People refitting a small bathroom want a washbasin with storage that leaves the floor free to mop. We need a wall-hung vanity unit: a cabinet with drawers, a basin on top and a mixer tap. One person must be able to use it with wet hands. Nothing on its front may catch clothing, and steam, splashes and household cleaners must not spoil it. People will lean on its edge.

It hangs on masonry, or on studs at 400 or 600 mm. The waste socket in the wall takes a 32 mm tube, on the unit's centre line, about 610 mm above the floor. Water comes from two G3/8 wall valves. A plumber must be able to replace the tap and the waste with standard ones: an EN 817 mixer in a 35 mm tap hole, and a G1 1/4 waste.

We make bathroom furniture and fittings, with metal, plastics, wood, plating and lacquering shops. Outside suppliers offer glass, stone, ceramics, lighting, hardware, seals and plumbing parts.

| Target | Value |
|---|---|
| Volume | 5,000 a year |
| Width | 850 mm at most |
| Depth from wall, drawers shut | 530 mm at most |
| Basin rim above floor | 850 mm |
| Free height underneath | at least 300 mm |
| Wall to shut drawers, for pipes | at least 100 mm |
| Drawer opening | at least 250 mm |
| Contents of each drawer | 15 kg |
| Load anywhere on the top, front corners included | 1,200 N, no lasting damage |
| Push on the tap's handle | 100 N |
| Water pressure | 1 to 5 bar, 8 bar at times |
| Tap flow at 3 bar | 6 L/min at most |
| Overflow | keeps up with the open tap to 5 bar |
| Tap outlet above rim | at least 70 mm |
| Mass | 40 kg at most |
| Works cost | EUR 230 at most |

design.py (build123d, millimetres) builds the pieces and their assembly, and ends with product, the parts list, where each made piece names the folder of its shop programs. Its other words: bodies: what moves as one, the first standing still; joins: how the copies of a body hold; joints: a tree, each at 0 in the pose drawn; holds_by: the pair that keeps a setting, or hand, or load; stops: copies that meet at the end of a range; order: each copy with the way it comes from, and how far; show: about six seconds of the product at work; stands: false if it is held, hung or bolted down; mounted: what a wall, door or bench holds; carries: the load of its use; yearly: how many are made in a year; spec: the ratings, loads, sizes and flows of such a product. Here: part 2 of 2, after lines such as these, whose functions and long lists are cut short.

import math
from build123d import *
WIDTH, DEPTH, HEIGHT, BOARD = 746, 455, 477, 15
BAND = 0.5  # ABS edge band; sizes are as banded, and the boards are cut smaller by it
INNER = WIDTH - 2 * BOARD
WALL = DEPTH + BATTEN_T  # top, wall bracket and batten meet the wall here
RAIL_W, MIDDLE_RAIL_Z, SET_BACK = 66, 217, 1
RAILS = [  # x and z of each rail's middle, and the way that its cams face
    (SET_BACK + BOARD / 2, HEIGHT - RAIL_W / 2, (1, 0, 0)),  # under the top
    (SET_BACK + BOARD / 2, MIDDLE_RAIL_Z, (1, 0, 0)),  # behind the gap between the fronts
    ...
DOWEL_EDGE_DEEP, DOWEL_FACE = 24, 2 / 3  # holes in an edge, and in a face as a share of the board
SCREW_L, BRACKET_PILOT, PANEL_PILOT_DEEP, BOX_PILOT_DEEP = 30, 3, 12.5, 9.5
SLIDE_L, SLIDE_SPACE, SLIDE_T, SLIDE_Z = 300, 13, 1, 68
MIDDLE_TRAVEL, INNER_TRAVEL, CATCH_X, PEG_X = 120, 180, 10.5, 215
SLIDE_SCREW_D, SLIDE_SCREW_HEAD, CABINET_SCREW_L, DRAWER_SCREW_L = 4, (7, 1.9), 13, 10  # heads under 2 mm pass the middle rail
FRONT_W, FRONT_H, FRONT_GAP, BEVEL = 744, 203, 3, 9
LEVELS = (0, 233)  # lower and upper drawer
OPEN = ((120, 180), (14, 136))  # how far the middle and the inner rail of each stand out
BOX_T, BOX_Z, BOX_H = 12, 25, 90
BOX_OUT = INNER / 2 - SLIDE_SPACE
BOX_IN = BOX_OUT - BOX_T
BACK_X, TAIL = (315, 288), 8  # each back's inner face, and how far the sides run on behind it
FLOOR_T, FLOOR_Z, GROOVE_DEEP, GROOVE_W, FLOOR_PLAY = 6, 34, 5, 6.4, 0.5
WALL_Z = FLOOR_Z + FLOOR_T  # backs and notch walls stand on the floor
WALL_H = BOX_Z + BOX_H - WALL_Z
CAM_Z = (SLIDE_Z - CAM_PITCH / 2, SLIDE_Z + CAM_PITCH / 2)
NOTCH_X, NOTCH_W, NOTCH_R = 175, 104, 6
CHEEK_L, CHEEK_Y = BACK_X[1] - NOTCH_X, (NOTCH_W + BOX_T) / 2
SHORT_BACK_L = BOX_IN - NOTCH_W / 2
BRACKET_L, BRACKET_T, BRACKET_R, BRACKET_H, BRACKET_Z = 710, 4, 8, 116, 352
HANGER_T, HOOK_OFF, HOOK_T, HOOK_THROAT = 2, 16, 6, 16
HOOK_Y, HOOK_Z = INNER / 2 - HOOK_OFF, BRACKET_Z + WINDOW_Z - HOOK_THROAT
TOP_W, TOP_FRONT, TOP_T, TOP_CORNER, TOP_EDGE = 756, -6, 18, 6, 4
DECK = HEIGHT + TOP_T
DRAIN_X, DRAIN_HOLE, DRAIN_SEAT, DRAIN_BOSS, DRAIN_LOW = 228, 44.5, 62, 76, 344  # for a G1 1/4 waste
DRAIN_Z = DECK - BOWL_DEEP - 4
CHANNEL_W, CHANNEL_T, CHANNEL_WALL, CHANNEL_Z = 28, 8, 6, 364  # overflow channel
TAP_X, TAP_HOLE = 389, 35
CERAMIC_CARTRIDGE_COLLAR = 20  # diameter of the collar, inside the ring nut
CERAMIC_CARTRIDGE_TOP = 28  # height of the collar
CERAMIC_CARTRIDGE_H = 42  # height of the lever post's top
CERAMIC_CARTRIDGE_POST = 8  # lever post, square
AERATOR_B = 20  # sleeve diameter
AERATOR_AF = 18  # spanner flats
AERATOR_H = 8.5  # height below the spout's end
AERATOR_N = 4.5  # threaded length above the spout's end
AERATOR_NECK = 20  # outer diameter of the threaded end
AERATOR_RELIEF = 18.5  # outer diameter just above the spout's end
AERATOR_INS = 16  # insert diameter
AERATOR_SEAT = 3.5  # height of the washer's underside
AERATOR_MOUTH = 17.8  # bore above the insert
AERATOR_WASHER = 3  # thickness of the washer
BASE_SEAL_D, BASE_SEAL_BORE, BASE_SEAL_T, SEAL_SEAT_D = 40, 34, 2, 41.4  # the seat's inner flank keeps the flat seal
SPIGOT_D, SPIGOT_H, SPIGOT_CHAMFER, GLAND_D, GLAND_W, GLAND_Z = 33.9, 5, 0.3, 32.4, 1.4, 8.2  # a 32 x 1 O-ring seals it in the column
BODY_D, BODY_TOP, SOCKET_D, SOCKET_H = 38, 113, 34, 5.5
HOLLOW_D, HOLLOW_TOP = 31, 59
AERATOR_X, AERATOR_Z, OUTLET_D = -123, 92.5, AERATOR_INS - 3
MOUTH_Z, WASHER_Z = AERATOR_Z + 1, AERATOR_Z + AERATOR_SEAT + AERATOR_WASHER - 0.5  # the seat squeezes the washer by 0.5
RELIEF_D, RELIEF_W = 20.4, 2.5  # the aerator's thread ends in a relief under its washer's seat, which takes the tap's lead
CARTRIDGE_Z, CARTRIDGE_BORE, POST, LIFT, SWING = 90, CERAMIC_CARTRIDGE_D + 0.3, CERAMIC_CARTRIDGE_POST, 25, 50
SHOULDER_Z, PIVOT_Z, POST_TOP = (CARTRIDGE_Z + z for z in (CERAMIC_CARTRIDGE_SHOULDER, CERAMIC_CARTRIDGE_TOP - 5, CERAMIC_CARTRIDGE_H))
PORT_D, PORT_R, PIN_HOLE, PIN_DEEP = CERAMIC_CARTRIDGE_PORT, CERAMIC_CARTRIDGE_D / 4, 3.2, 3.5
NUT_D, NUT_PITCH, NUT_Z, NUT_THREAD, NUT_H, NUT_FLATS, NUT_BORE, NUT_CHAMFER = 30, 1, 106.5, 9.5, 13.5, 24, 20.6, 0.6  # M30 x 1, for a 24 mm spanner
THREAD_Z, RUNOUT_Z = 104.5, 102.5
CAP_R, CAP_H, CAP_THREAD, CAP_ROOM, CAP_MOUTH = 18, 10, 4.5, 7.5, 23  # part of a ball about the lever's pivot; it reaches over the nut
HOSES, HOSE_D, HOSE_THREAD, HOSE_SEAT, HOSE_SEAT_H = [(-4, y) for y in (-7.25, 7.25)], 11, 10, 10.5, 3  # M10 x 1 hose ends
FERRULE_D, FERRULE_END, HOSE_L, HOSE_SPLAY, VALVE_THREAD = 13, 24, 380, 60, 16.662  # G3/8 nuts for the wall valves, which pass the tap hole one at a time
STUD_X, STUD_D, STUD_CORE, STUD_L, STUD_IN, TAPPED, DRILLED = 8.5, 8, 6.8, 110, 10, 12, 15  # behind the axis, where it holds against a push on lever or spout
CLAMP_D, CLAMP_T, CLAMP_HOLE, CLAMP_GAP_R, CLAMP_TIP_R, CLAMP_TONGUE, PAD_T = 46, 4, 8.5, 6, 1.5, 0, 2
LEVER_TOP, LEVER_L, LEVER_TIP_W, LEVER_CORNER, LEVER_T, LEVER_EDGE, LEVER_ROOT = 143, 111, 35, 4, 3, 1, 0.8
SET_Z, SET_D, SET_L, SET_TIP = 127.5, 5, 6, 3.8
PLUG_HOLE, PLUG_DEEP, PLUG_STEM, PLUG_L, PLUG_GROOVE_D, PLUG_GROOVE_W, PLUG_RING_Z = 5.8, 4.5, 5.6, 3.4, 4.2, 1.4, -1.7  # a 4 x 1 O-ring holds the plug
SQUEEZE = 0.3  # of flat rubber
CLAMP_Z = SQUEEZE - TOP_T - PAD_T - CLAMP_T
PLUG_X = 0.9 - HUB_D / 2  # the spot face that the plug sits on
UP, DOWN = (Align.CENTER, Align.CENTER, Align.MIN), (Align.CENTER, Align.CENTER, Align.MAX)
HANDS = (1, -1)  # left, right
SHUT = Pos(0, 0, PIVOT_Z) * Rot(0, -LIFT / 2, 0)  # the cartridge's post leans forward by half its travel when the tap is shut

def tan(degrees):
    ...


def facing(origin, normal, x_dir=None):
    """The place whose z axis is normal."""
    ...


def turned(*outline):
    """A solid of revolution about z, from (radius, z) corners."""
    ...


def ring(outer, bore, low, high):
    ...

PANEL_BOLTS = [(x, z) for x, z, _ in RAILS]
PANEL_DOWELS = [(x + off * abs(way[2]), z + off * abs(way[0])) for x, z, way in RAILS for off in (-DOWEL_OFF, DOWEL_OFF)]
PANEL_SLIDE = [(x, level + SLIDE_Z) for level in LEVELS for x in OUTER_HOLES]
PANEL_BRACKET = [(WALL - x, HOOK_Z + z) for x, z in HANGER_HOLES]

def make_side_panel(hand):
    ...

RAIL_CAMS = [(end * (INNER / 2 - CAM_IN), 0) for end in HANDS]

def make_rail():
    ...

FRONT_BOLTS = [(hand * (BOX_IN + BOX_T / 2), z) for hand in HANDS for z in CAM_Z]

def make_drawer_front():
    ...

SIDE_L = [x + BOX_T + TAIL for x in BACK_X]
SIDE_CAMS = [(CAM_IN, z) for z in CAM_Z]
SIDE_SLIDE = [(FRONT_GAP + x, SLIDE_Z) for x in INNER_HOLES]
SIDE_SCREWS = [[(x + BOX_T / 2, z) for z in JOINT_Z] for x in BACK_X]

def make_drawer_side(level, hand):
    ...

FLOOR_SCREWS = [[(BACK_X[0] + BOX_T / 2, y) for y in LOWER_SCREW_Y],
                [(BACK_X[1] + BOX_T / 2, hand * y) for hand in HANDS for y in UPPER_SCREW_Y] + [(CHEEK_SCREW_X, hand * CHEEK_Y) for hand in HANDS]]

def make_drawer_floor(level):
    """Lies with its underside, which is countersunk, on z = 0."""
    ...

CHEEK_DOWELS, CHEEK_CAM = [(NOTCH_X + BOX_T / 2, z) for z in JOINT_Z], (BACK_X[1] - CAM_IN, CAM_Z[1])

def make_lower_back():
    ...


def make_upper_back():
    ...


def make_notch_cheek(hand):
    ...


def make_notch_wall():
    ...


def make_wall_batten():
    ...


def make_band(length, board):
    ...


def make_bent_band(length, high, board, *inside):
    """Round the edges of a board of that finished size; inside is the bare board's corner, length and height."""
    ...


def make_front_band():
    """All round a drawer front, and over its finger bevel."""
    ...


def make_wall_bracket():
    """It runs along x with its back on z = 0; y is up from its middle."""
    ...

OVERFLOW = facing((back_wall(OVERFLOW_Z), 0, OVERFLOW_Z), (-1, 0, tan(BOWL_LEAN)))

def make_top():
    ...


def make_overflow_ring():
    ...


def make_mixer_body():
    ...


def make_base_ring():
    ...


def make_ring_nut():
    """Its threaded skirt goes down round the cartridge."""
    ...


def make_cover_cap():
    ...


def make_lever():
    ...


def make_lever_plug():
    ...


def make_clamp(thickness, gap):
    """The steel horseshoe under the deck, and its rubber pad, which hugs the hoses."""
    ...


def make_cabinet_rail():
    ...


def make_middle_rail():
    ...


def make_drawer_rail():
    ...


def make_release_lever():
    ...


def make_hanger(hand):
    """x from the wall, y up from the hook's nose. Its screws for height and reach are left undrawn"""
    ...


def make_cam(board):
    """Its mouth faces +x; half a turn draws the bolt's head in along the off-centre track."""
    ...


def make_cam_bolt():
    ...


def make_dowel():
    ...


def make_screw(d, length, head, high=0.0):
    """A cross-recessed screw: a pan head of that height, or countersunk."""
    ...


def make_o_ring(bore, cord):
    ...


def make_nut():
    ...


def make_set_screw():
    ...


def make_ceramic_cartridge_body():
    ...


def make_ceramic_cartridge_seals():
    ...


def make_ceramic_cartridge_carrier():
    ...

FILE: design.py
def make_ceramic_cartridge_post():
    with BuildPart() as post:
        with Locations((0, 0, CERAMIC_CARTRIDGE_TOP - 7.5)):
            Box(CERAMIC_CARTRIDGE_POST, CERAMIC_CARTRIDGE_POST, CERAMIC_CARTRIDGE_H - CERAMIC_CARTRIDGE_TOP + 7.5, align=(Align.CENTER, Align.CENTER, Align.MIN))
        chamfer(post.edges().group_by(Axis.Z)[-1], 0.7)
        with Locations(Location((0, 0, CERAMIC_CARTRIDGE_TOP - 5), (0, 90, 0))):
            Cylinder(1.5, CERAMIC_CARTRIDGE_COLLAR - 6.4)  # the pin on which it tilts
    return post.part


def make_aerator_sleeve():
    with BuildPart() as sleeve:
        Cylinder(AERATOR_B / 2, AERATOR_H, align=(Align.CENTER, Align.CENTER, Align.MAX))
        fillet(sleeve.edges().group_by(Axis.Z)[0], 0.5)
        Cylinder(AERATOR_RELIEF / 2, 1, align=(Align.CENTER, Align.CENTER, Align.MIN))
        with Locations((0, 0, 1)):
            Cylinder(AERATOR_NECK / 2, AERATOR_N - 1, align=(Align.CENTER, Align.CENTER, Align.MIN))
        chamfer(sleeve.edges().group_by(Axis.Z)[-1], 0.4)
        with Locations((0, 0, 1 - AERATOR_H)):  # the insert's bore, with a lip below that holds it
            Cylinder(AERATOR_INS / 2 + 0.05, AERATOR_H + AERATOR_N, align=(Align.CENTER, Align.CENTER, Align.MIN), mode=Mode.SUBTRACT)
        Cylinder(AERATOR_INS / 2 - 0.7, 3 * AERATOR_H, mode=Mode.SUBTRACT)
        with Locations((0, 0, AERATOR_SEAT)):
            Cylinder(AERATOR_MOUTH / 2, AERATOR_H + AERATOR_N, align=(Align.CENTER, Align.CENTER, Align.MIN), mode=Mode.SUBTRACT)
        with Locations((AERATOR_AF / 2 + 5, 0, -AERATOR_H), (-AERATOR_AF / 2 - 5, 0, -AERATOR_H)):  # two flats for a spanner
            Box(10, AERATOR_B, AERATOR_H - 3, align=(Align.CENTER, Align.CENTER, Align.MIN), mode=Mode.SUBTRACT)
    return sleeve.part


def make_aerator_insert():
    with BuildPart() as insert:
        with Locations((0, 0, 1 - AERATOR_H)):
            Cylinder(AERATOR_INS / 2, AERATOR_H - 1 + AERATOR_SEAT, align=(Align.CENTER, Align.CENTER, Align.MIN))
        with Locations((0, 0, 0.3 - AERATOR_H)):
            Cylinder(AERATOR_INS / 2 - 0.8, 0.7, align=(Align.CENTER, Align.CENTER, Align.MIN))
        with BuildSketch(Plane.XY.offset(0.3 - AERATOR_H)):  # the honeycomb that straightens the stream
            with Locations(*[p for p in HexLocations(1.15, 15, 15).local_locations if p.position.length < AERATOR_INS / 2 - 2.2]):
                RegularPolygon(0.85, 6, major_radius=False)
        extrude(amount=3, mode=Mode.SUBTRACT)
        with BuildSketch(Plane.XY.offset(AERATOR_SEAT)):  # the inlet: a dished sieve
            Circle(AERATOR_INS / 2 - 1.6)
        extrude(amount=-1, mode=Mode.SUBTRACT)
        with BuildSketch(Plane.XY.offset(AERATOR_SEAT - 1)):
            with PolarLocations(AERATOR_INS / 4, 12):
                Circle(0.6)
        extrude(amount=-1.5, mode=Mode.SUBTRACT)
    return insert.part


def make_aerator_washer():
    with BuildPart() as washer:
        with Locations((0, 0, AERATOR_SEAT)):
            Cylinder(AERATOR_MOUTH / 2 - 0.1, AERATOR_WASHER, align=(Align.CENTER, Align.CENTER, Align.MIN))
        Cylinder(AERATOR_INS / 2 - 1.6, 50, mode=Mode.SUBTRACT)
    return washer.part


def make_hose_end():
    with BuildPart() as end:
        add(turned((3, 0), (4, 0), (4, HOSE_SEAT_H), (HOSE_THREAD / 2, HOSE_SEAT_H), (HOSE_THREAD / 2, 10), (3, 10)))
        add(ring(FERRULE_D, 6, -1.5, 0))
        with BuildSketch():
            RegularPolygon(HOSE_D / 2 + 0.1, 6, major_radius=False)
            Circle(3, mode=Mode.SUBTRACT)
        extrude(amount=-6)
        add(ring(FERRULE_D, 6, -FERRULE_END, -6))
        add(ring(HOSE_D - SQUEEZE, 6, -FERRULE_END, -8), mode=Mode.SUBTRACT)  # the ferrule is crimped on the hose
    return end.part


def make_hose():
    """Rubber liner, steel braid and the swivel nut with its washer are drawn as one"""
    with BuildPart() as hose:
        with BuildLine(Plane.YZ):
            Line((0, -8), (0, -130))
            Spline((0, -130), (HOSE_SPLAY, -HOSE_L), tangents=((0, -1), (0, -1)))
        with BuildSketch(Plane.XY.offset(-8)):
            Circle(HOSE_D / 2)
            Circle(3, mode=Mode.SUBTRACT)
        sweep()
        with BuildSketch(Plane.XY.offset(-HOSE_L)):  # G3/8 nut
            with Locations((0, HOSE_SPLAY)):
                RegularPolygon(9.5, 6, major_radius=False)
                Circle(3, mode=Mode.SUBTRACT)
        extrude(amount=-14)
        with Locations((0, HOSE_SPLAY, -HOSE_L - 14)):
            Cylinder(VALVE_THREAD / 2, 10, align=UP, mode=Mode.SUBTRACT)
    return hose.part


WASTE_D, WASTE_BORE, WASTE_END, GASKET_T = 41.9, 34, -76, 2  # G1 1/4 pop-up waste, z from the bowl's seat
PLUG_RISE, PLUG_PRESS, LIP_D, LIP_Z = 14, 2, 20, (-4.5, -2.5)  # the plug's rubber lip seals in the bore, so it can be pressed past shut to trip the latch
STEM_Z, GUIDE_Z, GUIDE_L = -31, -34, 24  # lower ends of the plug's stem and of its guide
TUBE_D, TUBE_L, TUBE_IN, TUBE_Z = 32, 230, 35, -50  # the trap's sliding tube goes so far into the trap and into the wall's socket
TUBE_SEAL_D, TUBE_SEAL_X = 37, (-8, -4)  # under the socket's nut
TUBE_X = WALL + TUBE_IN - TUBE_L - DRAIN_X
BOSS_END = DRAIN_LOW - DRAIN_Z


def make_waste():
    with BuildPart() as waste:
        add(turned((WASTE_BORE / 2, WASTE_END), (WASTE_D / 2, WASTE_END), (WASTE_D / 2, GASKET_T), (30, GASKET_T), (30, 3), (26, 4), (19, 4), (19, -PLUG_PRESS), (WASTE_BORE / 2, -PLUG_PRESS)))
        with Locations((0, 0, CHANNEL_Z + CHANNEL_T / 2 - DRAIN_Z)):  # overflow slots
            Box(2 * WASTE_D, 16, CHANNEL_T, mode=Mode.SUBTRACT)
        with Locations((0, 0, GUIDE_Z)):  # bridge that carries the click latch
            Box(3, 36, 4, align=DOWN)
            Cylinder(6, GUIDE_L, align=UP)
            Cylinder(4.05, GUIDE_L, align=UP, mode=Mode.SUBTRACT)
    return waste.part


def make_waste_plug():
    with BuildPart() as plug:
        add(turned((0, STEM_Z), (4, STEM_Z), (4, -6), (13, -6), (13, 0), (18.8, 0), (18.8, 3), (12, 4.5), (0, 5)))
        add(ring(WASTE_BORE, LIP_D, *LIP_Z), mode=Mode.SUBTRACT)
    return plug.part


def make_cone_seal():
    """The backnut wedges its cone into the drain hole, which drives it into the waste's thread."""
    bore = WASTE_D / 2 - SQUEEZE
    return turned((bore, 0), (30, 0), (30, GASKET_T + SQUEEZE), (DRAIN_HOLE / 2 + SQUEEZE, GASKET_T + SQUEEZE), (WASTE_D / 2 + 0.7, 7), (bore, 7))

def make_backnut():
    with BuildPart() as nut:
        Cylinder(30, 2, align=DOWN)
        with BuildSketch():
            RegularPolygon(24, 6, major_radius=False)
        extrude(amount=-10)
        Hole(WASTE_D / 2)
    return nut.part

def make_trap():
    """Bottle trap with a 60 mm water seal and a socket for the wall tube; z from its washer's seat. Its nuts and screwed cup are drawn in one with it"""
    with BuildPart() as trap:
        add(turned((0, -135), (26, -135), (32, -128), (32, -30), (16, -20), (16, -6), (25, -4), (25, 12), (WASTE_D / 2, 12), (WASTE_D / 2, 0), (14, 0),
                   (14, -124), (16, -124), (16, -24), (30, -32), (30, -127), (25, -133), (0, -133)))
        with Locations(facing((TUBE_X + TUBE_IN, 0, TUBE_Z), (1, 0, 0))):
            Cylinder(TUBE_D / 2 + 2, TUBE_X + TUBE_IN - 25, align=DOWN)
            Cylinder(TUBE_D / 2 + 6, 16, align=DOWN)
            CounterBoreHole(TUBE_D / 2 - 2, TUBE_D / 2 + 0.2, TUBE_IN + 3, TUBE_X + TUBE_IN - 22)
            add(ring(TUBE_SEAL_D, TUBE_D, *TUBE_SEAL_X), mode=Mode.SUBTRACT)
    return trap.part


# Places
TAP, DRAIN = Pos(TAP_X, 0, DECK), Pos(DRAIN_X, 0, DRAIN_Z)
WORKS, OUTLET = Pos(0, 0, CARTRIDGE_Z) * Rot(0, 0, -90), TAP * Pos(AERATOR_X, 0, AERATOR_Z) * Rot(0, 0, 90)
SOCKET = DRAIN * facing((TUBE_X + TUBE_IN, 0, WASTE_END - GASKET_T + TUBE_Z), (1, 0, 0))
PANEL = {hand: facing((0, hand * INNER / 2, 0), (0, -hand, 0)) for hand in HANDS}
RAIL = [facing((x, 0, z), way, (0, 1, 0)) * Pos(0, 0, BOARD / 2) for x, z, way in RAILS]
DRAWER = [Pos(-FRONT_GAP - sum(out), 0, z) for out, z in zip(OPEN, LEVELS)]
FRONT = [place * facing((0, 0, 0), (1, 0, 0)) for place in DRAWER]
FLOOR = [place * facing((0, 0, FLOOR_Z), (0, 0, -1)) for place in DRAWER]
SIDE = [{hand: place * facing((0, hand * BOX_OUT, 0), (0, hand, 0)) for hand in HANDS} for place in DRAWER]
CHEEK = {hand: DRAWER[1] * facing((0, hand * NOTCH_W / 2, 0), (0, -hand, 0)) for hand in HANDS}
SHORT_BACK = {hand: DRAWER[1] * facing((BACK_X[1] + (BOX_T if hand > 0 else 0), 0, 0), (hand, 0, 0), (0, hand, 0)) for hand in HANDS}
LOWER_BACK, NOTCH_WALL = FRONT[0] * Pos(0, 0, BACK_X[0] + BOX_T), FRONT[1] * Pos(0, 0, NOTCH_X + BOX_T)
BAND_Z = (BOX_Z + BAND / 2, BOX_Z + BOX_H - BAND / 2)  # on the drawer boxes' lower and upper edges
SET_X = -POST / 2 / math.cos(math.radians(LIFT / 2)) - (SET_Z + SET_TIP / 2 - PIVOT_Z) * tan(LIFT / 2)  # the set screw's tip, under the leaning post
SLIDES = [(level, hand) for level in (0, 1) for hand in HANDS]


def on_panel(points, lift=0.0):
    return [PANEL[hand] * Pos(x, hand * z, lift) for hand in HANDS for x, z in points]


def on_sides(level, points, lift=0.0):
    return [SIDE[level][hand] * Pos(x, -hand * z, lift) for hand in HANDS for x, z in points]


def slide(level, hand, stages):
    return PANEL[hand] * Pos(-sum(OPEN[level][:stages]), hand * (LEVELS[level] + SLIDE_Z))


LOCKED = Rot(0, 0, 180)
RAIL_CAM = [rail * Pos(x, y) * Rot(0, 0, 180 * (x < 0)) * LOCKED for rail in RAIL for x, y in RAIL_CAMS]
BOX_CAM = [*on_sides(0, SIDE_CAMS), *on_sides(1, SIDE_CAMS), *[CHEEK[hand] * Pos(CHEEK_CAM[0], hand * CHEEK_CAM[1]) * LOCKED for hand in HANDS]]
BOLT = [*on_panel(PANEL_BOLTS), *[place * Pos(*at) for place in FRONT for at in FRONT_BOLTS],
        *[DRAWER[1] * facing((BACK_X[1], hand * CHEEK_Y, CAM_Z[1]), (-1, 0, 0)) for hand in HANDS]]
DOWEL = [*on_panel(PANEL_DOWELS, 0.5 - DOWEL_FACE * BOARD), *[CHEEK[hand] * Pos(x, hand * z, 0.5 - DOWEL_FACE * BOX_T) for hand in HANDS for x, z in CHEEK_DOWELS]]
BOX_SCREW = [place for level in (0, 1) for place in (*on_sides(level, SIDE_SCREWS[level], -0.2), *[FLOOR[level] * Pos(x, y, -0.2) for x, y in FLOOR_SCREWS[level]])]

if __name__ == "__main__":
    rail, front, upper_back = make_rail(), make_drawer_front(), make_upper_back()
    panel_band = make_bent_band(DEPTH, HEIGHT, BOARD, (BAND, BAND), DEPTH - 2 * BAND, HEIGHT)
    cheek_band = make_bent_band(CHEEK_L, WALL_H, BOX_T, (BAND, 0), CHEEK_L, WALL_H - BAND)
    front_band, rail_band, back_band, side_bands = make_front_band(), make_band(INNER, BOARD), make_band(SHORT_BACK_L, BOX_T), [make_band(length, BOX_T) for length in SIDE_L]
    cabinet_rail, middle_rail, drawer_rail, release = make_cabinet_rail(), make_middle_rail(), make_drawer_rail(), make_release_lever()
    rail_cam, box_cam, bolt, dowel, hose = make_cam(BOARD), make_cam(BOX_T), make_cam_bolt(), make_dowel(), make_hose()
    box_screw, bracket_screw = make_screw(3.5, SCREW_L, 7), make_screw(4.2, 13, 8, 3.1)
    cabinet_screw, drawer_screw = (make_screw(SLIDE_SCREW_D, length, *SLIDE_SCREW_HEAD) for length in (CABINET_SCREW_L, DRAWER_SCREW_L))
    hose_end, hose_seal = make_hose_end(), make_o_ring(7.5, 1.5)
    assembly = Compound(children=[
        PANEL[1] * make_side_panel(1),  # Left side panel-1
        PANEL[-1] * make_side_panel(-1),  # Right side panel-1
        *[place * rail for place in RAIL],  # Rail
        facing((WALL, 0, BRACKET_Z), (-1, 0, 0), (0, -1, 0)) * make_wall_bracket(),  # Wall bracket-1
        facing((WALL, 0, 0), (1, 0, 0)) * make_wall_batten(),  # Wall batten-1
        PANEL[1] * Pos(WALL, HOOK_Z) * make_hanger(1),  # Left hanger-1
        PANEL[-1] * Pos(WALL, -HOOK_Z) * make_hanger(-1),  # Right hanger-1
        *[place * bracket_screw for place in on_panel(PANEL_BRACKET, HANGER_T)],  # Bracket screw
        *[place * front for place in FRONT],  # Drawer front
        SIDE[0][1] * make_drawer_side(0, 1),  # Lower left side-1
        SIDE[0][-1] * make_drawer_side(0, -1),  # Lower right side-1
        SIDE[1][1] * make_drawer_side(1, 1),  # Upper left side-1
        SIDE[1][-1] * make_drawer_side(1, -1),  # Upper right side-1
        FLOOR[0] * make_drawer_floor(0),  # Lower floor-1
        FLOOR[1] * make_drawer_floor(1),  # Upper floor-1
        LOWER_BACK * make_lower_back(),  # Lower back-1
        *[SHORT_BACK[hand] * upper_back for hand in HANDS],  # Upper back
        CHEEK[1] * make_notch_cheek(1),  # Left cheek-1
        CHEEK[-1] * make_notch_cheek(-1),  # Right cheek-1
        NOTCH_WALL * make_notch_wall(),  # Notch wall-1
        *[Pos(0, y) * PANEL[1] * panel_band for y in (0, -INNER - BOARD)],  # Panel band
        *[place * Pos(-INNER / 2, side * (RAIL_W - BAND) / 2) * rail_band for place in RAIL for side in HANDS],  # Rail band
        *[place * front_band for place in FRONT],  # Front band
        *[place * side_bands[0] for place in on_sides(0, [(0, z) for z in BAND_Z])],  # Lower side band
        *[place * side_bands[1] for place in on_sides(1, [(0, z) for z in BAND_Z])],  # Upper side band
        LOWER_BACK * Pos(-BOX_IN, BAND_Z[1]) * make_band(2 * BOX_IN, BOX_T),  # Lower back band-1
        *[SHORT_BACK[hand] * Pos(NOTCH_W / 2, BAND_Z[1]) * back_band for hand in HANDS],  # Upper back band
        *[Pos(0, y) * CHEEK[1] * Pos(NOTCH_X, WALL_Z) * cheek_band for y in (0, -NOTCH_W - BOX_T)],  # Cheek band
        NOTCH_WALL * Pos(-NOTCH_W / 2, BAND_Z[1]) * make_band(NOTCH_W, BOX_T),  # Notch band-1
        *[place * rail_cam for place in RAIL_CAM],  # Cabinet cam
        *[place * box_cam for place in BOX_CAM],  # Drawer cam
        *[place * bolt for place in BOLT],  # Cam bolt
        *[place * dowel for place in DOWEL],  # Dowel
        *[place * box_screw for place in BOX_SCREW],  # Box screw
        *[slide(*which, 0) * cabinet_rail for which in SLIDES],  # Slide cabinet rail
        *[slide(*which, 1) * middle_rail for which in SLIDES],  # Slide middle rail
        *[slide(*which, 2) * drawer_rail for which in SLIDES],  # Slide drawer rail
        *[slide(*which, 2) * release for which in SLIDES],  # Slide release lever
        *[place * cabinet_screw for place in on_panel(PANEL_SLIDE, SLIDE_T)],  # Cabinet rail screw
        *[place * drawer_screw for level in (0, 1) for place in on_sides(level, SIDE_SLIDE, SLIDE_T)],  # Drawer rail screw
        Pos() * make_top(),  # Ceramic top-1
        OVERFLOW * make_overflow_ring(),  # Overflow ring-1
        TAP * make_mixer_body(),  # Mixer body-1
        TAP * make_base_ring(),  # Base ring-1
        TAP * ring(BASE_SEAL_D, BASE_SEAL_BORE, -SQUEEZE, BASE_SEAL_T - SQUEEZE),  # Base seal-1
        TAP * Pos(0, 0, GLAND_Z) * make_o_ring(32, 1),  # Column seal-1
        TAP * WORKS * make_ceramic_cartridge_body(),  # Cartridge-1
        TAP * WORKS * make_ceramic_cartridge_carrier(),  # Cartridge carrier-1
        TAP * SHUT * Pos(0, 0, -PIVOT_Z) * WORKS * make_ceramic_cartridge_post(),  # Cartridge post-1
        TAP * WORKS * make_ceramic_cartridge_seals(),  # Cartridge seal-1
        TAP * Pos(0, 0, NUT_Z) * make_ring_nut(),  # Ring nut-1
        TAP * Pos(0, 0, BODY_TOP) * make_cover_cap(),  # Cover cap-1
        TAP * make_lever(),  # Lever-1
        TAP * facing((SET_X - SET_L, 0, SET_Z), (-1, 0, 0)) * make_set_screw(),  # Set screw-1
        TAP * facing((PLUG_X, 0, SET_Z), (-1, 0, 0)) * make_lever_plug(),  # Lever plug-1
        TAP * facing((PLUG_X - PLUG_RING_Z, 0, SET_Z), (-1, 0, 0)) * make_o_ring(4, 1),  # Plug O-ring-1
        OUTLET * make_aerator_sleeve(),  # Aerator-1
        OUTLET * make_aerator_insert(),  # Aerator insert-1
        OUTLET * make_aerator_washer(),  # Aerator washer-1
        TAP * Pos(STUD_X, 0, HOLLOW_TOP + STUD_IN) * turned((0, 0), (STUD_D / 2, 0), (STUD_D / 2, -STUD_L), (0, -STUD_L)),  # Stud-1
        TAP * Pos(0, 0, CLAMP_Z + CLAMP_T) * make_clamp(PAD_T, HOSE_D / 2),  # Clamp pad-1
        TAP * Pos(0, 0, CLAMP_Z) * make_clamp(CLAMP_T, CLAMP_GAP_R),  # Clamp plate-1
        TAP * Pos(STUD_X, 0, CLAMP_Z - 6.8) * make_nut(),  # Stud nut-1
        *[TAP * Pos(x, y, HOLLOW_TOP) * Rot(0, 0, 180 * (y < 0)) * hose for x, y in HOSES],  # Hose
        *[TAP * Pos(x, y, HOLLOW_TOP) * hose_end for x, y in HOSES],  # Hose end
        *[TAP * Pos(x, y, HOLLOW_TOP + HOSE_SEAT_H / 2) * hose_seal for x, y in HOSES],  # Hose seal
        DRAIN * make_waste(),  # Waste-1
        DRAIN * make_waste_plug(),  # Waste plug-1
        DRAIN * ring(WASTE_BORE + 2 * SQUEEZE, LIP_D, *LIP_Z),  # Plug seal-1
        DRAIN * ring(60, WASTE_D, -SQUEEZE, GASKET_T),  # Waste gasket-1
        DRAIN * Pos(0, 0, BOSS_END - GASKET_T) * make_cone_seal(),  # Cone seal-1
        DRAIN * Pos(0, 0, BOSS_END - GASKET_T) * make_backnut(),  # Backnut-1
        DRAIN * Pos(0, 0, WASTE_END - GASKET_T) * make_trap(),  # Trap-1
        DRAIN * Pos(0, 0, WASTE_END - GASKET_T) * ring(41, 30, 0, GASKET_T + SQUEEZE),  # Trap washer-1
        SOCKET * ring(TUBE_SEAL_D, TUBE_D - 2 * SQUEEZE, *TUBE_SEAL_X),  # Tube seal-1
        SOCKET * ring(TUBE_D, TUBE_D - 4, -TUBE_IN, TUBE_L - TUBE_IN),  # Wall tube-1
    ])


def copies(name, first, last):
    return [f"{name}-{k}" for k in range(first, last + 1)]


def put(names, way, travel):
    return {"put": [names] if isinstance(names, str) else names, "from": way, "travel": travel}


def lock(name, first, places):
    """Each cam goes in over its bolt's head and is turned by half a turn."""
    axes = [(list(place.position), list(place.z_axis.direction)) for place in places]
    return [{**put(f"{name}-{first + k}", axis, 14), "turn": {"at": at, "axis": axis, "angle": 180}} for k, (at, axis) in enumerate(axes)]


def banded(board):
    """Each board goes through the edge bander first."""
    return {"group": f"banded {board}", "steps": [{"put": [board]}, *[put(band, way, 20) for band, way in BANDS[board]]]}


def put_banded(board, way=None, travel=0):
    return [banded(board), put(f"@banded {board}", way, travel) if way else {"put": [f"@banded {board}"]}]


def panel_steps(k, hand, inward):
    return [*put_banded(f"{hand} side panel-1"), *[put([f"Slide cabinet rail-{n}", f"Slide middle rail-{n}"], inward, 20) for n in (k + 1, k + 3)],
            put(copies("Cabinet rail screw", 6 * k + 1, 6 * k + 6) + copies("Cam bolt", 6 * k + 1, 6 * k + 6) + copies("Dowel", 12 * k + 1, 12 * k + 12), inward, 25),
            put(f"{hand} hanger-1", inward, 20), put(copies("Bracket screw", 6 * k + 1, 6 * k + 6), inward, 20)]


def drawer_steps(level, name, inside, last_screw):
    k, screw = 4 * level, 8 * level
    return [*put_banded(f"Drawer front-{level + 1}"), put(copies("Cam bolt", k + 13, k + 16), BACK, 20),
            *put_banded(f"{name} left side-1", BACK, 45), *put_banded(f"{name} right side-1", BACK, 45), *lock("Drawer cam", k + 1, BOX_CAM[k:k + 4]),
            put(f"{name} floor-1", BACK, 350), *inside,
            put(copies("Box screw", screw + 1, screw + 2), LEFT, 35), put(copies("Box screw", screw + 3, screw + 4), RIGHT, 35),
            put(copies("Box screw", screw + 5, last_screw), BELOW, 35),
            *[step for n, way in ((2 * level + 1, LEFT), (2 * level + 2, RIGHT)) for step in (
                put([f"Slide drawer rail-{n}", f"Slide release lever-{n}"], way, 20), put(copies("Drawer rail screw", 3 * n - 2, 3 * n), way, 15))]]


def drawer_body(level, name):
    k = 4 * level
    return [f"Drawer front-{level + 1}", f"{name} left side-1", f"{name} right side-1", f"{name} floor-1", *copies("Drawer cam", k + 1, k + 4),
            *copies("Cam bolt", k + 13, k + 16), *copies("Drawer rail screw", 6 * level + 1, 6 * level + 6),
            f"Front band-{level + 1}", *copies(f"{name} side band", 1, 4), *copies("Slide drawer rail", 2 * level + 1, 2 * level + 2), *copies("Slide release lever", 2 * level + 1, 2 * level + 2)]


def slide_joints(level, name):
    # A detent in each slide holds the drawer shut, and with the release levers pressed it comes right out; the ranges end at the stops
    middle, inner = OPEN[level]
    line = {"type": "slide", "at": [0, -BOX_OUT, LEVELS[level] + SLIDE_Z], "axis": FORE}
    stage = {"on": "cabinet", "range": [-middle, MIDDLE_TRAVEL - middle], **line}
    return [{**stage, "name": f"{name} right slide", "moves": f"{name} right rail", "after": {f"{name} drawer": MIDDLE_TRAVEL / 2 - inner} if level else {}},
            {**stage, "name": f"{name} left slide", "moves": f"{name} left rail", "at": [0, BOX_OUT, LEVELS[level] + SLIDE_Z], "after": {} if level else {f"{name} drawer": -inner}},
            {**line, "name": f"{name} drawer", "on": f"{name} right rail", "moves": f"{name} drawer", "range": [-inner, INNER_TRAVEL - inner]}]


def drawn_out(level, middle, inner):
    name = ("lower", "upper")[level]
    return {f"{name} left slide": middle - OPEN[level][0], f"{name} right slide": middle - OPEN[level][0], f"{name} drawer": inner - OPEN[level][1]}


def thread(male, d, pitch, low, high, x=0, y=0):
    return {"male": male, "d": d, "pitch": pitch, "from": [x, y, low], "to": [x, y, high]}


DECOR = "#8b8279 plastic"  # the boards' melamine facing and their bands


def made(folder, material="plywood", finish=DECOR, **more):
    return {"folder": folder, "material": material, "finish": finish, **more}


def bought(name, material, finish, **more):
    return {"bought": name, "material": material, "finish": finish, **more}


FORE, BACK, LEFT, RIGHT, ABOVE, BELOW = [-1, 0, 0], [1, 0, 0], [0, 1, 0], [0, -1, 0], [0, 0, 1], [0, 0, -1]
SLIDE = "three-rail drawer runner on balls 35 x 300, release lever, hold-in detent, 25 kg"
CARTRIDGE = "mixer ceramic cartridge 25 mm, post 8 square"
AERATOR = "tap aerator M20x1 male with 3 mm washer, 5 L/min at 3 bar, chrome"
HOSE = "braided tap hose M10x1 to G3/8, 400 mm, 10 bar"
WASTE = "click pop-up basin waste G1 1/4, slotted"
TRAP = "bottle trap G1 1/4 x 32 with sliding wall tube"

BANDS = {  # each board's edge bands, and the side that they come from
    "Left side panel-1": [("Panel band-1", LEFT)], "Right side panel-1": [("Panel band-2", RIGHT)],
    **{f"Rail-{k + 1}": [(f"Rail band-{2 * k + n}", list(side * place.y_axis.direction)) for n, side in zip((1, 2), HANDS)] for k, place in enumerate(RAIL)},
    **{f"Drawer front-{k}": [(f"Front band-{k}", BACK)] for k in (1, 2)},
    **{f"{name} {hand} side-1": [(f"{name} side band-{k}", BELOW), (f"{name} side band-{k + 1}", ABOVE)] for name in ("Lower", "Upper") for hand, k in (("left", 1), ("right", 3))},
    **{f"Upper back-{k}": [(f"Upper back band-{k}", ABOVE)] for k in (1, 2)},
    "Lower back-1": [("Lower back band-1", ABOVE)], "Notch wall-1": [("Notch band-1", ABOVE)],
    "Left cheek-1": [("Cheek band-1", LEFT)], "Right cheek-1": [("Cheek band-2", RIGHT)],
}
DOWELLED = [(f"Rail-{k % 12 // 2 + 1}", ("Left", "Right")[k // 12] + " side panel-1") for k in range(24)] + \
           [("Notch wall-1", f"{hand} cheek-1") for hand in ("Left", "Left", "Right", "Right")]

product = {
    "name": "Wall-hung two-drawer bathroom vanity",
    "yearly": 5000,
    "pieces": {
        **{name: made(name.lower().replace(" ", "_")) for name in (
            "Left side panel", "Right side panel", "Rail", "Drawer front", "Lower left side", "Lower right side", "Upper left side", "Upper right side",
            "Lower floor", "Upper floor", "Lower back", "Upper back", "Left cheek", "Right cheek", "Notch wall", "Wall batten")},
        **{f"{name} band": bought(f"woodgrain ABS edge tape from the roll, cut for the {name.lower()}", "ABS", DECOR) for name in (
            "Panel", "Rail", "Front", "Lower side", "Upper side", "Lower back", "Upper back", "Cheek", "Notch")},
        "Wall bracket": made("wall_bracket", "structural steel S355", "zinc steel"),
        **{f"{hand} hanger": bought(f"adjustable steel cabinet hanger, 120 kg, {hand.lower()}", "zinc steel", "zinc steel", grams=220) for hand in ("Left", "Right")},
        "Overflow ring": made("overflow_ring", "ABS", "chrome"),
        "Mixer body": made("mixer_body", "brass CC754S", "chrome", threads=[
            thread(False, NUT_D, NUT_PITCH, THREAD_Z, BODY_TOP), thread(False, AERATOR_NECK, 1, MOUTH_Z, WASHER_Z - RELIEF_W, AERATOR_X),
            thread(False, STUD_D, 1.25, HOLLOW_TOP, HOLLOW_TOP + TAPPED, STUD_X),
            *[thread(False, HOSE_THREAD, 1, HOLLOW_TOP + HOSE_SEAT_H, HOLLOW_TOP + TAPPED, x, y) for x, y in HOSES]]),
        "Base ring": made("base_ring", "brass C360", "chrome"),
        "Ring nut": made("ring_nut", "brass C360", "brass", threads=[thread(True, NUT_D, NUT_PITCH, 0, NUT_THREAD)]),
        "Cover cap": made("cover_cap", "brass C360", "chrome", threads=[thread(False, NUT_D, NUT_PITCH, 0, CAP_THREAD)]),
        "Lever": made("lever", "zinc", "chrome"),
        "Lever plug": made("lever_plug", "brass C360", "chrome"),
        "Clamp plate": made("clamp_plate", "structural steel S355", "zinc steel"),
        "Clamp pad": made("clamp_pad", "rubber EPDM", "black rubber"),
        "Ceramic top": bought("vitreous china vanity top 756 x 465 with basin and overflow", "ceramic", "white ceramic", grams=14000),
        "Slide cabinet rail": bought(SLIDE, "zinc steel", "zinc steel", grams=111),
        "Slide middle rail": bought(SLIDE, "zinc steel", "zinc steel", grams=105),
        "Slide drawer rail": bought(SLIDE, "zinc steel", "zinc steel", grams=82),
        "Slide release lever": bought(SLIDE, "pom", "black plastic", grams=2, flexible=True),
        "Cabinet cam": bought("cabinet cam fitting 15 x 12.5, board 15, zinc", "zinc", "zinc"),
        "Drawer cam": bought("cabinet cam fitting 15 x 9.5, board 12, zinc", "zinc", "zinc"),
        "Cam bolt": bought("cam connector bolt 34, slim, wood thread, 5 mm hole", "zinc steel", "zinc steel", threads=[thread(True, 6, -2.2, 0, -11)]),
        "Dowel": bought("beech dowel pin 6 x 30", "beech", "beech"),
        "Box screw": {"bought": "WOOD 3.5x30"},
        "Bracket screw": {"bought": "TAPPING 4.2x13"},
        **{name: bought(f"low pan head wood screw for drawer slides, {SLIDE_SCREW_D} x {length}", "zinc steel", "zinc steel", threads=[thread(True, SLIDE_SCREW_D, -1.8, 0, -length)])
           for name, length in (("Cabinet rail screw", CABINET_SCREW_L), ("Drawer rail screw", DRAWER_SCREW_L))},
        "Set screw": {"bought": "ISO4026 M5x6", "material": "stainless steel 304"},  # with a locking patch
        "Stud": {"bought": "ROD M8x110"},
        "Stud nut": {"bought": "ISO4032 M8"},
        "Base seal": bought("flat rubber washer 40 x 34 x 2", "rubber EPDM", "black rubber"),
        "Column seal": {"bought": "ORING 32x1", "material": "rubber EPDM"},
        "Hose seal": {"bought": "ORING 7.5x1.5", "material": "rubber EPDM"},
        "Plug O-ring": {"bought": "ORING 4x1", "material": "rubber EPDM"},
        "Cartridge": bought(CARTRIDGE, "pom", "blue plastic"),
        "Cartridge carrier": bought(CARTRIDGE, "pom", "grey plastic"),
        "Cartridge post": bought(CARTRIDGE, "brass", "brass"),
        "Cartridge seal": bought(CARTRIDGE, "rubber EPDM", "black rubber", flexible=True),
        "Aerator": bought(AERATOR, "brass", "chrome", threads=[thread(True, AERATOR_NECK, 1, 1, AERATOR_N)]),
        "Aerator insert": bought(AERATOR, "pom", "white plastic"),
        "Aerator washer": bought(AERATOR, "rubber EPDM", "black rubber"),
        "Hose": bought(HOSE, "rubber EPDM", "stainless steel", grams=55, tube=HOSE_D, threads=[thread(False, VALVE_THREAD, 1.337, -HOSE_L - 14, -HOSE_L - 4, 0, HOSE_SPLAY)]),
        "Hose end": bought(HOSE, "brass", "brass", grams=15, threads=[thread(True, HOSE_THREAD, 1, HOSE_SEAT_H, 10)]),
        "Waste": bought(WASTE, "brass", "chrome", grams=220, threads=[thread(True, WASTE_D, 2.309, BOSS_END, WASTE_END)]),
        "Waste plug": bought(WASTE, "brass", "chrome", grams=45),
        "Plug seal": bought(WASTE, "rubber EPDM", "black rubber"),
        "Waste gasket": bought("waste gasket 60 x 42 x 2.3", "rubber EPDM", "black rubber"),
        "Cone seal": bought("cone seal for a slotted basin waste G1 1/4", "rubber EPDM", "black rubber"),
        "Backnut": bought("flanged backnut G1 1/4", "brass", "brass", threads=[thread(False, WASTE_D, 2.309, 0, -10)]),
        "Trap": bought(TRAP, "PP", "white plastic", threads=[thread(False, WASTE_D, 2.309, 0, 12)]),
        "Trap washer": bought(TRAP, "rubber EPDM", "black rubber"),
        "Tube seal": bought(TRAP, "rubber EPDM", "black rubber"),
        "Wall tube": bought(TRAP, "PP", "white plastic"),
    },
    "bodies": {
        "cabinet": [],
        **{f"{name} rail": [f"Slide middle rail-{k + 1}"] for k, name in enumerate(("lower left", "lower right", "upper left", "upper right"))},
        "lower drawer": [*drawer_body(0, "Lower"), "Lower back-1", "Lower back band-1", *copies("Box screw", 1, 8)],
        "upper drawer": [*drawer_body(1, "Upper"), *copies("Upper back", 1, 2), "Left cheek-1", "Right cheek-1", "Notch wall-1", *copies("Box screw", 9, 18),
                         *copies("Drawer cam", 9, 10), *copies("Cam bolt", 21, 22), *copies("Dowel", 25, 28), *copies("Upper back band", 1, 2), *copies("Cheek band", 1, 2), "Notch band-1"],
        "carrier": ["Cartridge carrier-1"],
        "lever": ["Cartridge post-1", "Lever-1", "Set screw-1", "Lever plug-1", "Plug O-ring-1"],
        "plug": ["Waste plug-1", "Plug seal-1"],
    },
    "joins": [
        *[[f"Dowel-{k + 1}", board, "glue"] for k, boards in enumerate(DOWELLED) for board in boards],
        *[[band, board, "glue"] for board, bands in BANDS.items() for band, _ in bands],
        ["Wall batten-1", "Rail-5", "glue"],
        *[["Ceramic top-1", edge, "glue"] for edge in ("Left side panel-1", "Right side panel-1", "Rail band-1", "Rail band-12")],  # a bed of silicone
        ["Overflow ring-1", "Ceramic top-1", "glue"],  # silicone
        ["Plug O-ring-1", "Lever plug-1", "press"], ["Plug O-ring-1", "Lever-1", "press"], ["Tube seal-1", "Wall tube-1", "press"],  # the squeezed rings' grip
        *[[f"Hose end-{k}", f"Hose-{k}", "crimp"] for k in (1, 2)],
    ],
    "joints": [
        *slide_joints(0, "lower"), *slide_joints(1, "upper"),
        {"name": "heat", "type": "hinge", "on": "cabinet", "moves": "carrier", "at": [TAP_X, 0, DECK + PIVOT_Z], "axis": ABOVE, "range": [-SWING, SWING],
         "holds_by": ["Cartridge carrier-1", "Cartridge-1"]},
        {"name": "flow", "type": "hinge", "on": "carrier", "moves": "lever", "at": [TAP_X, 0, DECK + PIVOT_Z], "axis": LEFT, "range": [0, LIFT],
         "holds_by": ["Cartridge post-1", "Cartridge carrier-1"]},
        {"name": "plug", "type": "slide", "on": "cabinet", "moves": "plug", "at": [DRAIN_X, 0, DRAIN_Z], "axis": ABOVE, "range": [-PLUG_PRESS, PLUG_RISE],
         "holds_by": ["Waste plug-1", "Waste-1"]},  # by the waste's click latch and spring, which are left undrawn
    ],
    "stops": [{"joint": f"{name} drawer", "at": at - OPEN[level][1], "between": [f"{piece}-{2 * level + 2}", f"Slide middle rail-{2 * level + 2}"]}
              for level, name in enumerate(("lower", "upper")) for at, piece in ((0, "Slide drawer rail"), (INNER_TRAVEL, "Slide release lever"))],
    "order": [
        *panel_steps(0, "Left", RIGHT),
        *[step for rail in copies("Rail", 1, len(RAILS)) for step in put_banded(rail, RIGHT, 40)],
        {"group": "right side", "steps": panel_steps(1, "Right", LEFT)}, put("@right side", RIGHT, 60),
        *lock("Cabinet cam", 1, RAIL_CAM), put("Wall batten-1", BACK, 10),
        {"put": ["Wall bracket-1"], "path": [[0, 0, -HOOK_THROAT - 2], [25, 0, 0]]},  # the bracket is on the wall, and the empty carcass is lifted into it
        *[{"group": f"hose {k}", "steps": [{"put": [f"Hose-{k}", f"Hose end-{k}"]}, put(f"Hose seal-{k}", ABOVE, 12)]} for k in (1, 2)],
        {"group": "mixer", "steps": [  # built and pressure-tested on the bench, with its hoses
            {"put": ["Mixer body-1"]},
            put(["Cartridge-1", "Cartridge carrier-1", "Cartridge post-1", "Cartridge seal-1"], ABOVE, 40),
            put("Ring nut-1", ABOVE, 35), put("Cover cap-1", ABOVE, 25), put("Lever-1", list(SHUT.z_axis.direction), 25), put("Set screw-1", FORE, 18),
            {"group": "button", "steps": [{"put": ["Lever plug-1"]}, put("Plug O-ring-1", BACK, 4)]}, put("@button", FORE, 6),
            put(["Aerator-1", "Aerator insert-1", "Aerator washer-1"], BELOW, 14), put("Stud-1", BELOW, 70),
            {"group": "base", "steps": [{"put": ["Base ring-1"]}, put("Column seal-1", ABOVE, 5), put("Base seal-1", BELOW, 10)]}, put("@base", BELOW, 60),
            put("@hose 1", BELOW, 80), put("@hose 2", BELOW, 80)]},
        {"group": "top", "steps": [
            {"put": ["Ceramic top-1"]}, put("Overflow ring-1", list(OVERFLOW.z_axis.direction), 10),
            put("Waste gasket-1", ABOVE, 20), put(["Waste-1", "Waste plug-1", "Plug seal-1"], ABOVE, 190), put("Cone seal-1", BELOW, 40), put("Backnut-1", BELOW, 40),
            put("@mixer", ABOVE, HOSE_L), *[{"put": [name], "path": [[0, 0, -25], [30, 0, 0]]} for name in ("Clamp pad-1", "Clamp plate-1")], put("Stud nut-1", BELOW, 20)]},
        put("@top", ABOVE, 340),
        put(["Trap-1", "Trap washer-1", "Tube seal-1"], BELOW, 100), put("Wall tube-1", BACK, TUBE_IN + 2),  # the tube waits pushed deep into the wall's socket
        {"group": "lower drawer", "steps": drawer_steps(0, "Lower", put_banded("Lower back-1", ABOVE, 80), 8)}, put("@lower drawer", FORE, 200),
        {"group": "notch", "steps": [
            *put_banded("Notch wall-1"), put(copies("Dowel", 25, 26), LEFT, 30), put(copies("Dowel", 27, 28), RIGHT, 30),
            *put_banded("Left cheek-1", LEFT, 15), *put_banded("Right cheek-1", RIGHT, 15),
            *[step for k in (1, 2) for step in ({"group": f"back {k}", "steps": [*put_banded(f"Upper back-{k}"), put(f"Cam bolt-{20 + k}", FORE, 15)]}, put(f"@back {k}", BACK, 40))],
            *lock("Drawer cam", 9, BOX_CAM[8:])]},
        {"group": "upper drawer", "steps": drawer_steps(1, "Upper", [put("@notch", ABOVE, 80)], 18)}, put("@upper drawer", FORE, 200),
    ],
    "show": [
        {"move": {**drawn_out(0, 0, 0), **drawn_out(1, 0, 0)}, "seconds": 1.5},
        {"move": {"plug": -PLUG_PRESS}, "seconds": 0.2}, {"move": {"flow": LIFT, "plug": PLUG_RISE}, "seconds": 0.7}, {"move": {"heat": -SWING}, "seconds": 0.6}, {"move": {"heat": SWING}, "seconds": 0.8},
        {"move": {"heat": 0, "flow": 0, "plug": 0}, "seconds": 0.6},
        {"move": drawn_out(1, MIDDLE_TRAVEL, INNER_TRAVEL), "seconds": 1.2},
        {"move": {**drawn_out(0, *OPEN[0]), **drawn_out(1, *OPEN[1])}, "seconds": 1.2},
    ],
    "carries": [{"on": ["Ceramic top-1"], "newtons": 1200}, {"on": ["Lower floor-1"], "newtons": 150}, {"on": ["Upper floor-1"], "newtons": 150}],
    "spec": {
        "size": [None, TOP_W, DECK + LEVER_TOP],
        "mates": [["Hose-1", "G3/8"], ["Hose-2", "G3/8"]],
        "loads": [{"on": "Ceramic top-1", "newtons": 1200, "way": BELOW, "at": [30, 30 - WIDTH / 2, DECK]}, {"joint": "flow", "newtons": 100}, {"in": "Mixer body-1", "bar": 8}],
        "flows": [{"of": "water", "bar": 5, "in": [TAP_X + x, math.copysign(HOSE_SPLAY, y) + y, DECK + HOLLOW_TOP - HOSE_L], "out": [TAP_X + AERATOR_X, 0, DECK + AERATOR_Z + AERATOR_N],
                   "open": {"flow": LIFT}, "shut": {"flow": 0}, "bore": PORT_D} for x, y in HOSES],
    },
    "stands": False,
    "mounted": ["Wall bracket-1", "Wall batten-1"],  # both are screwed to the wall
}
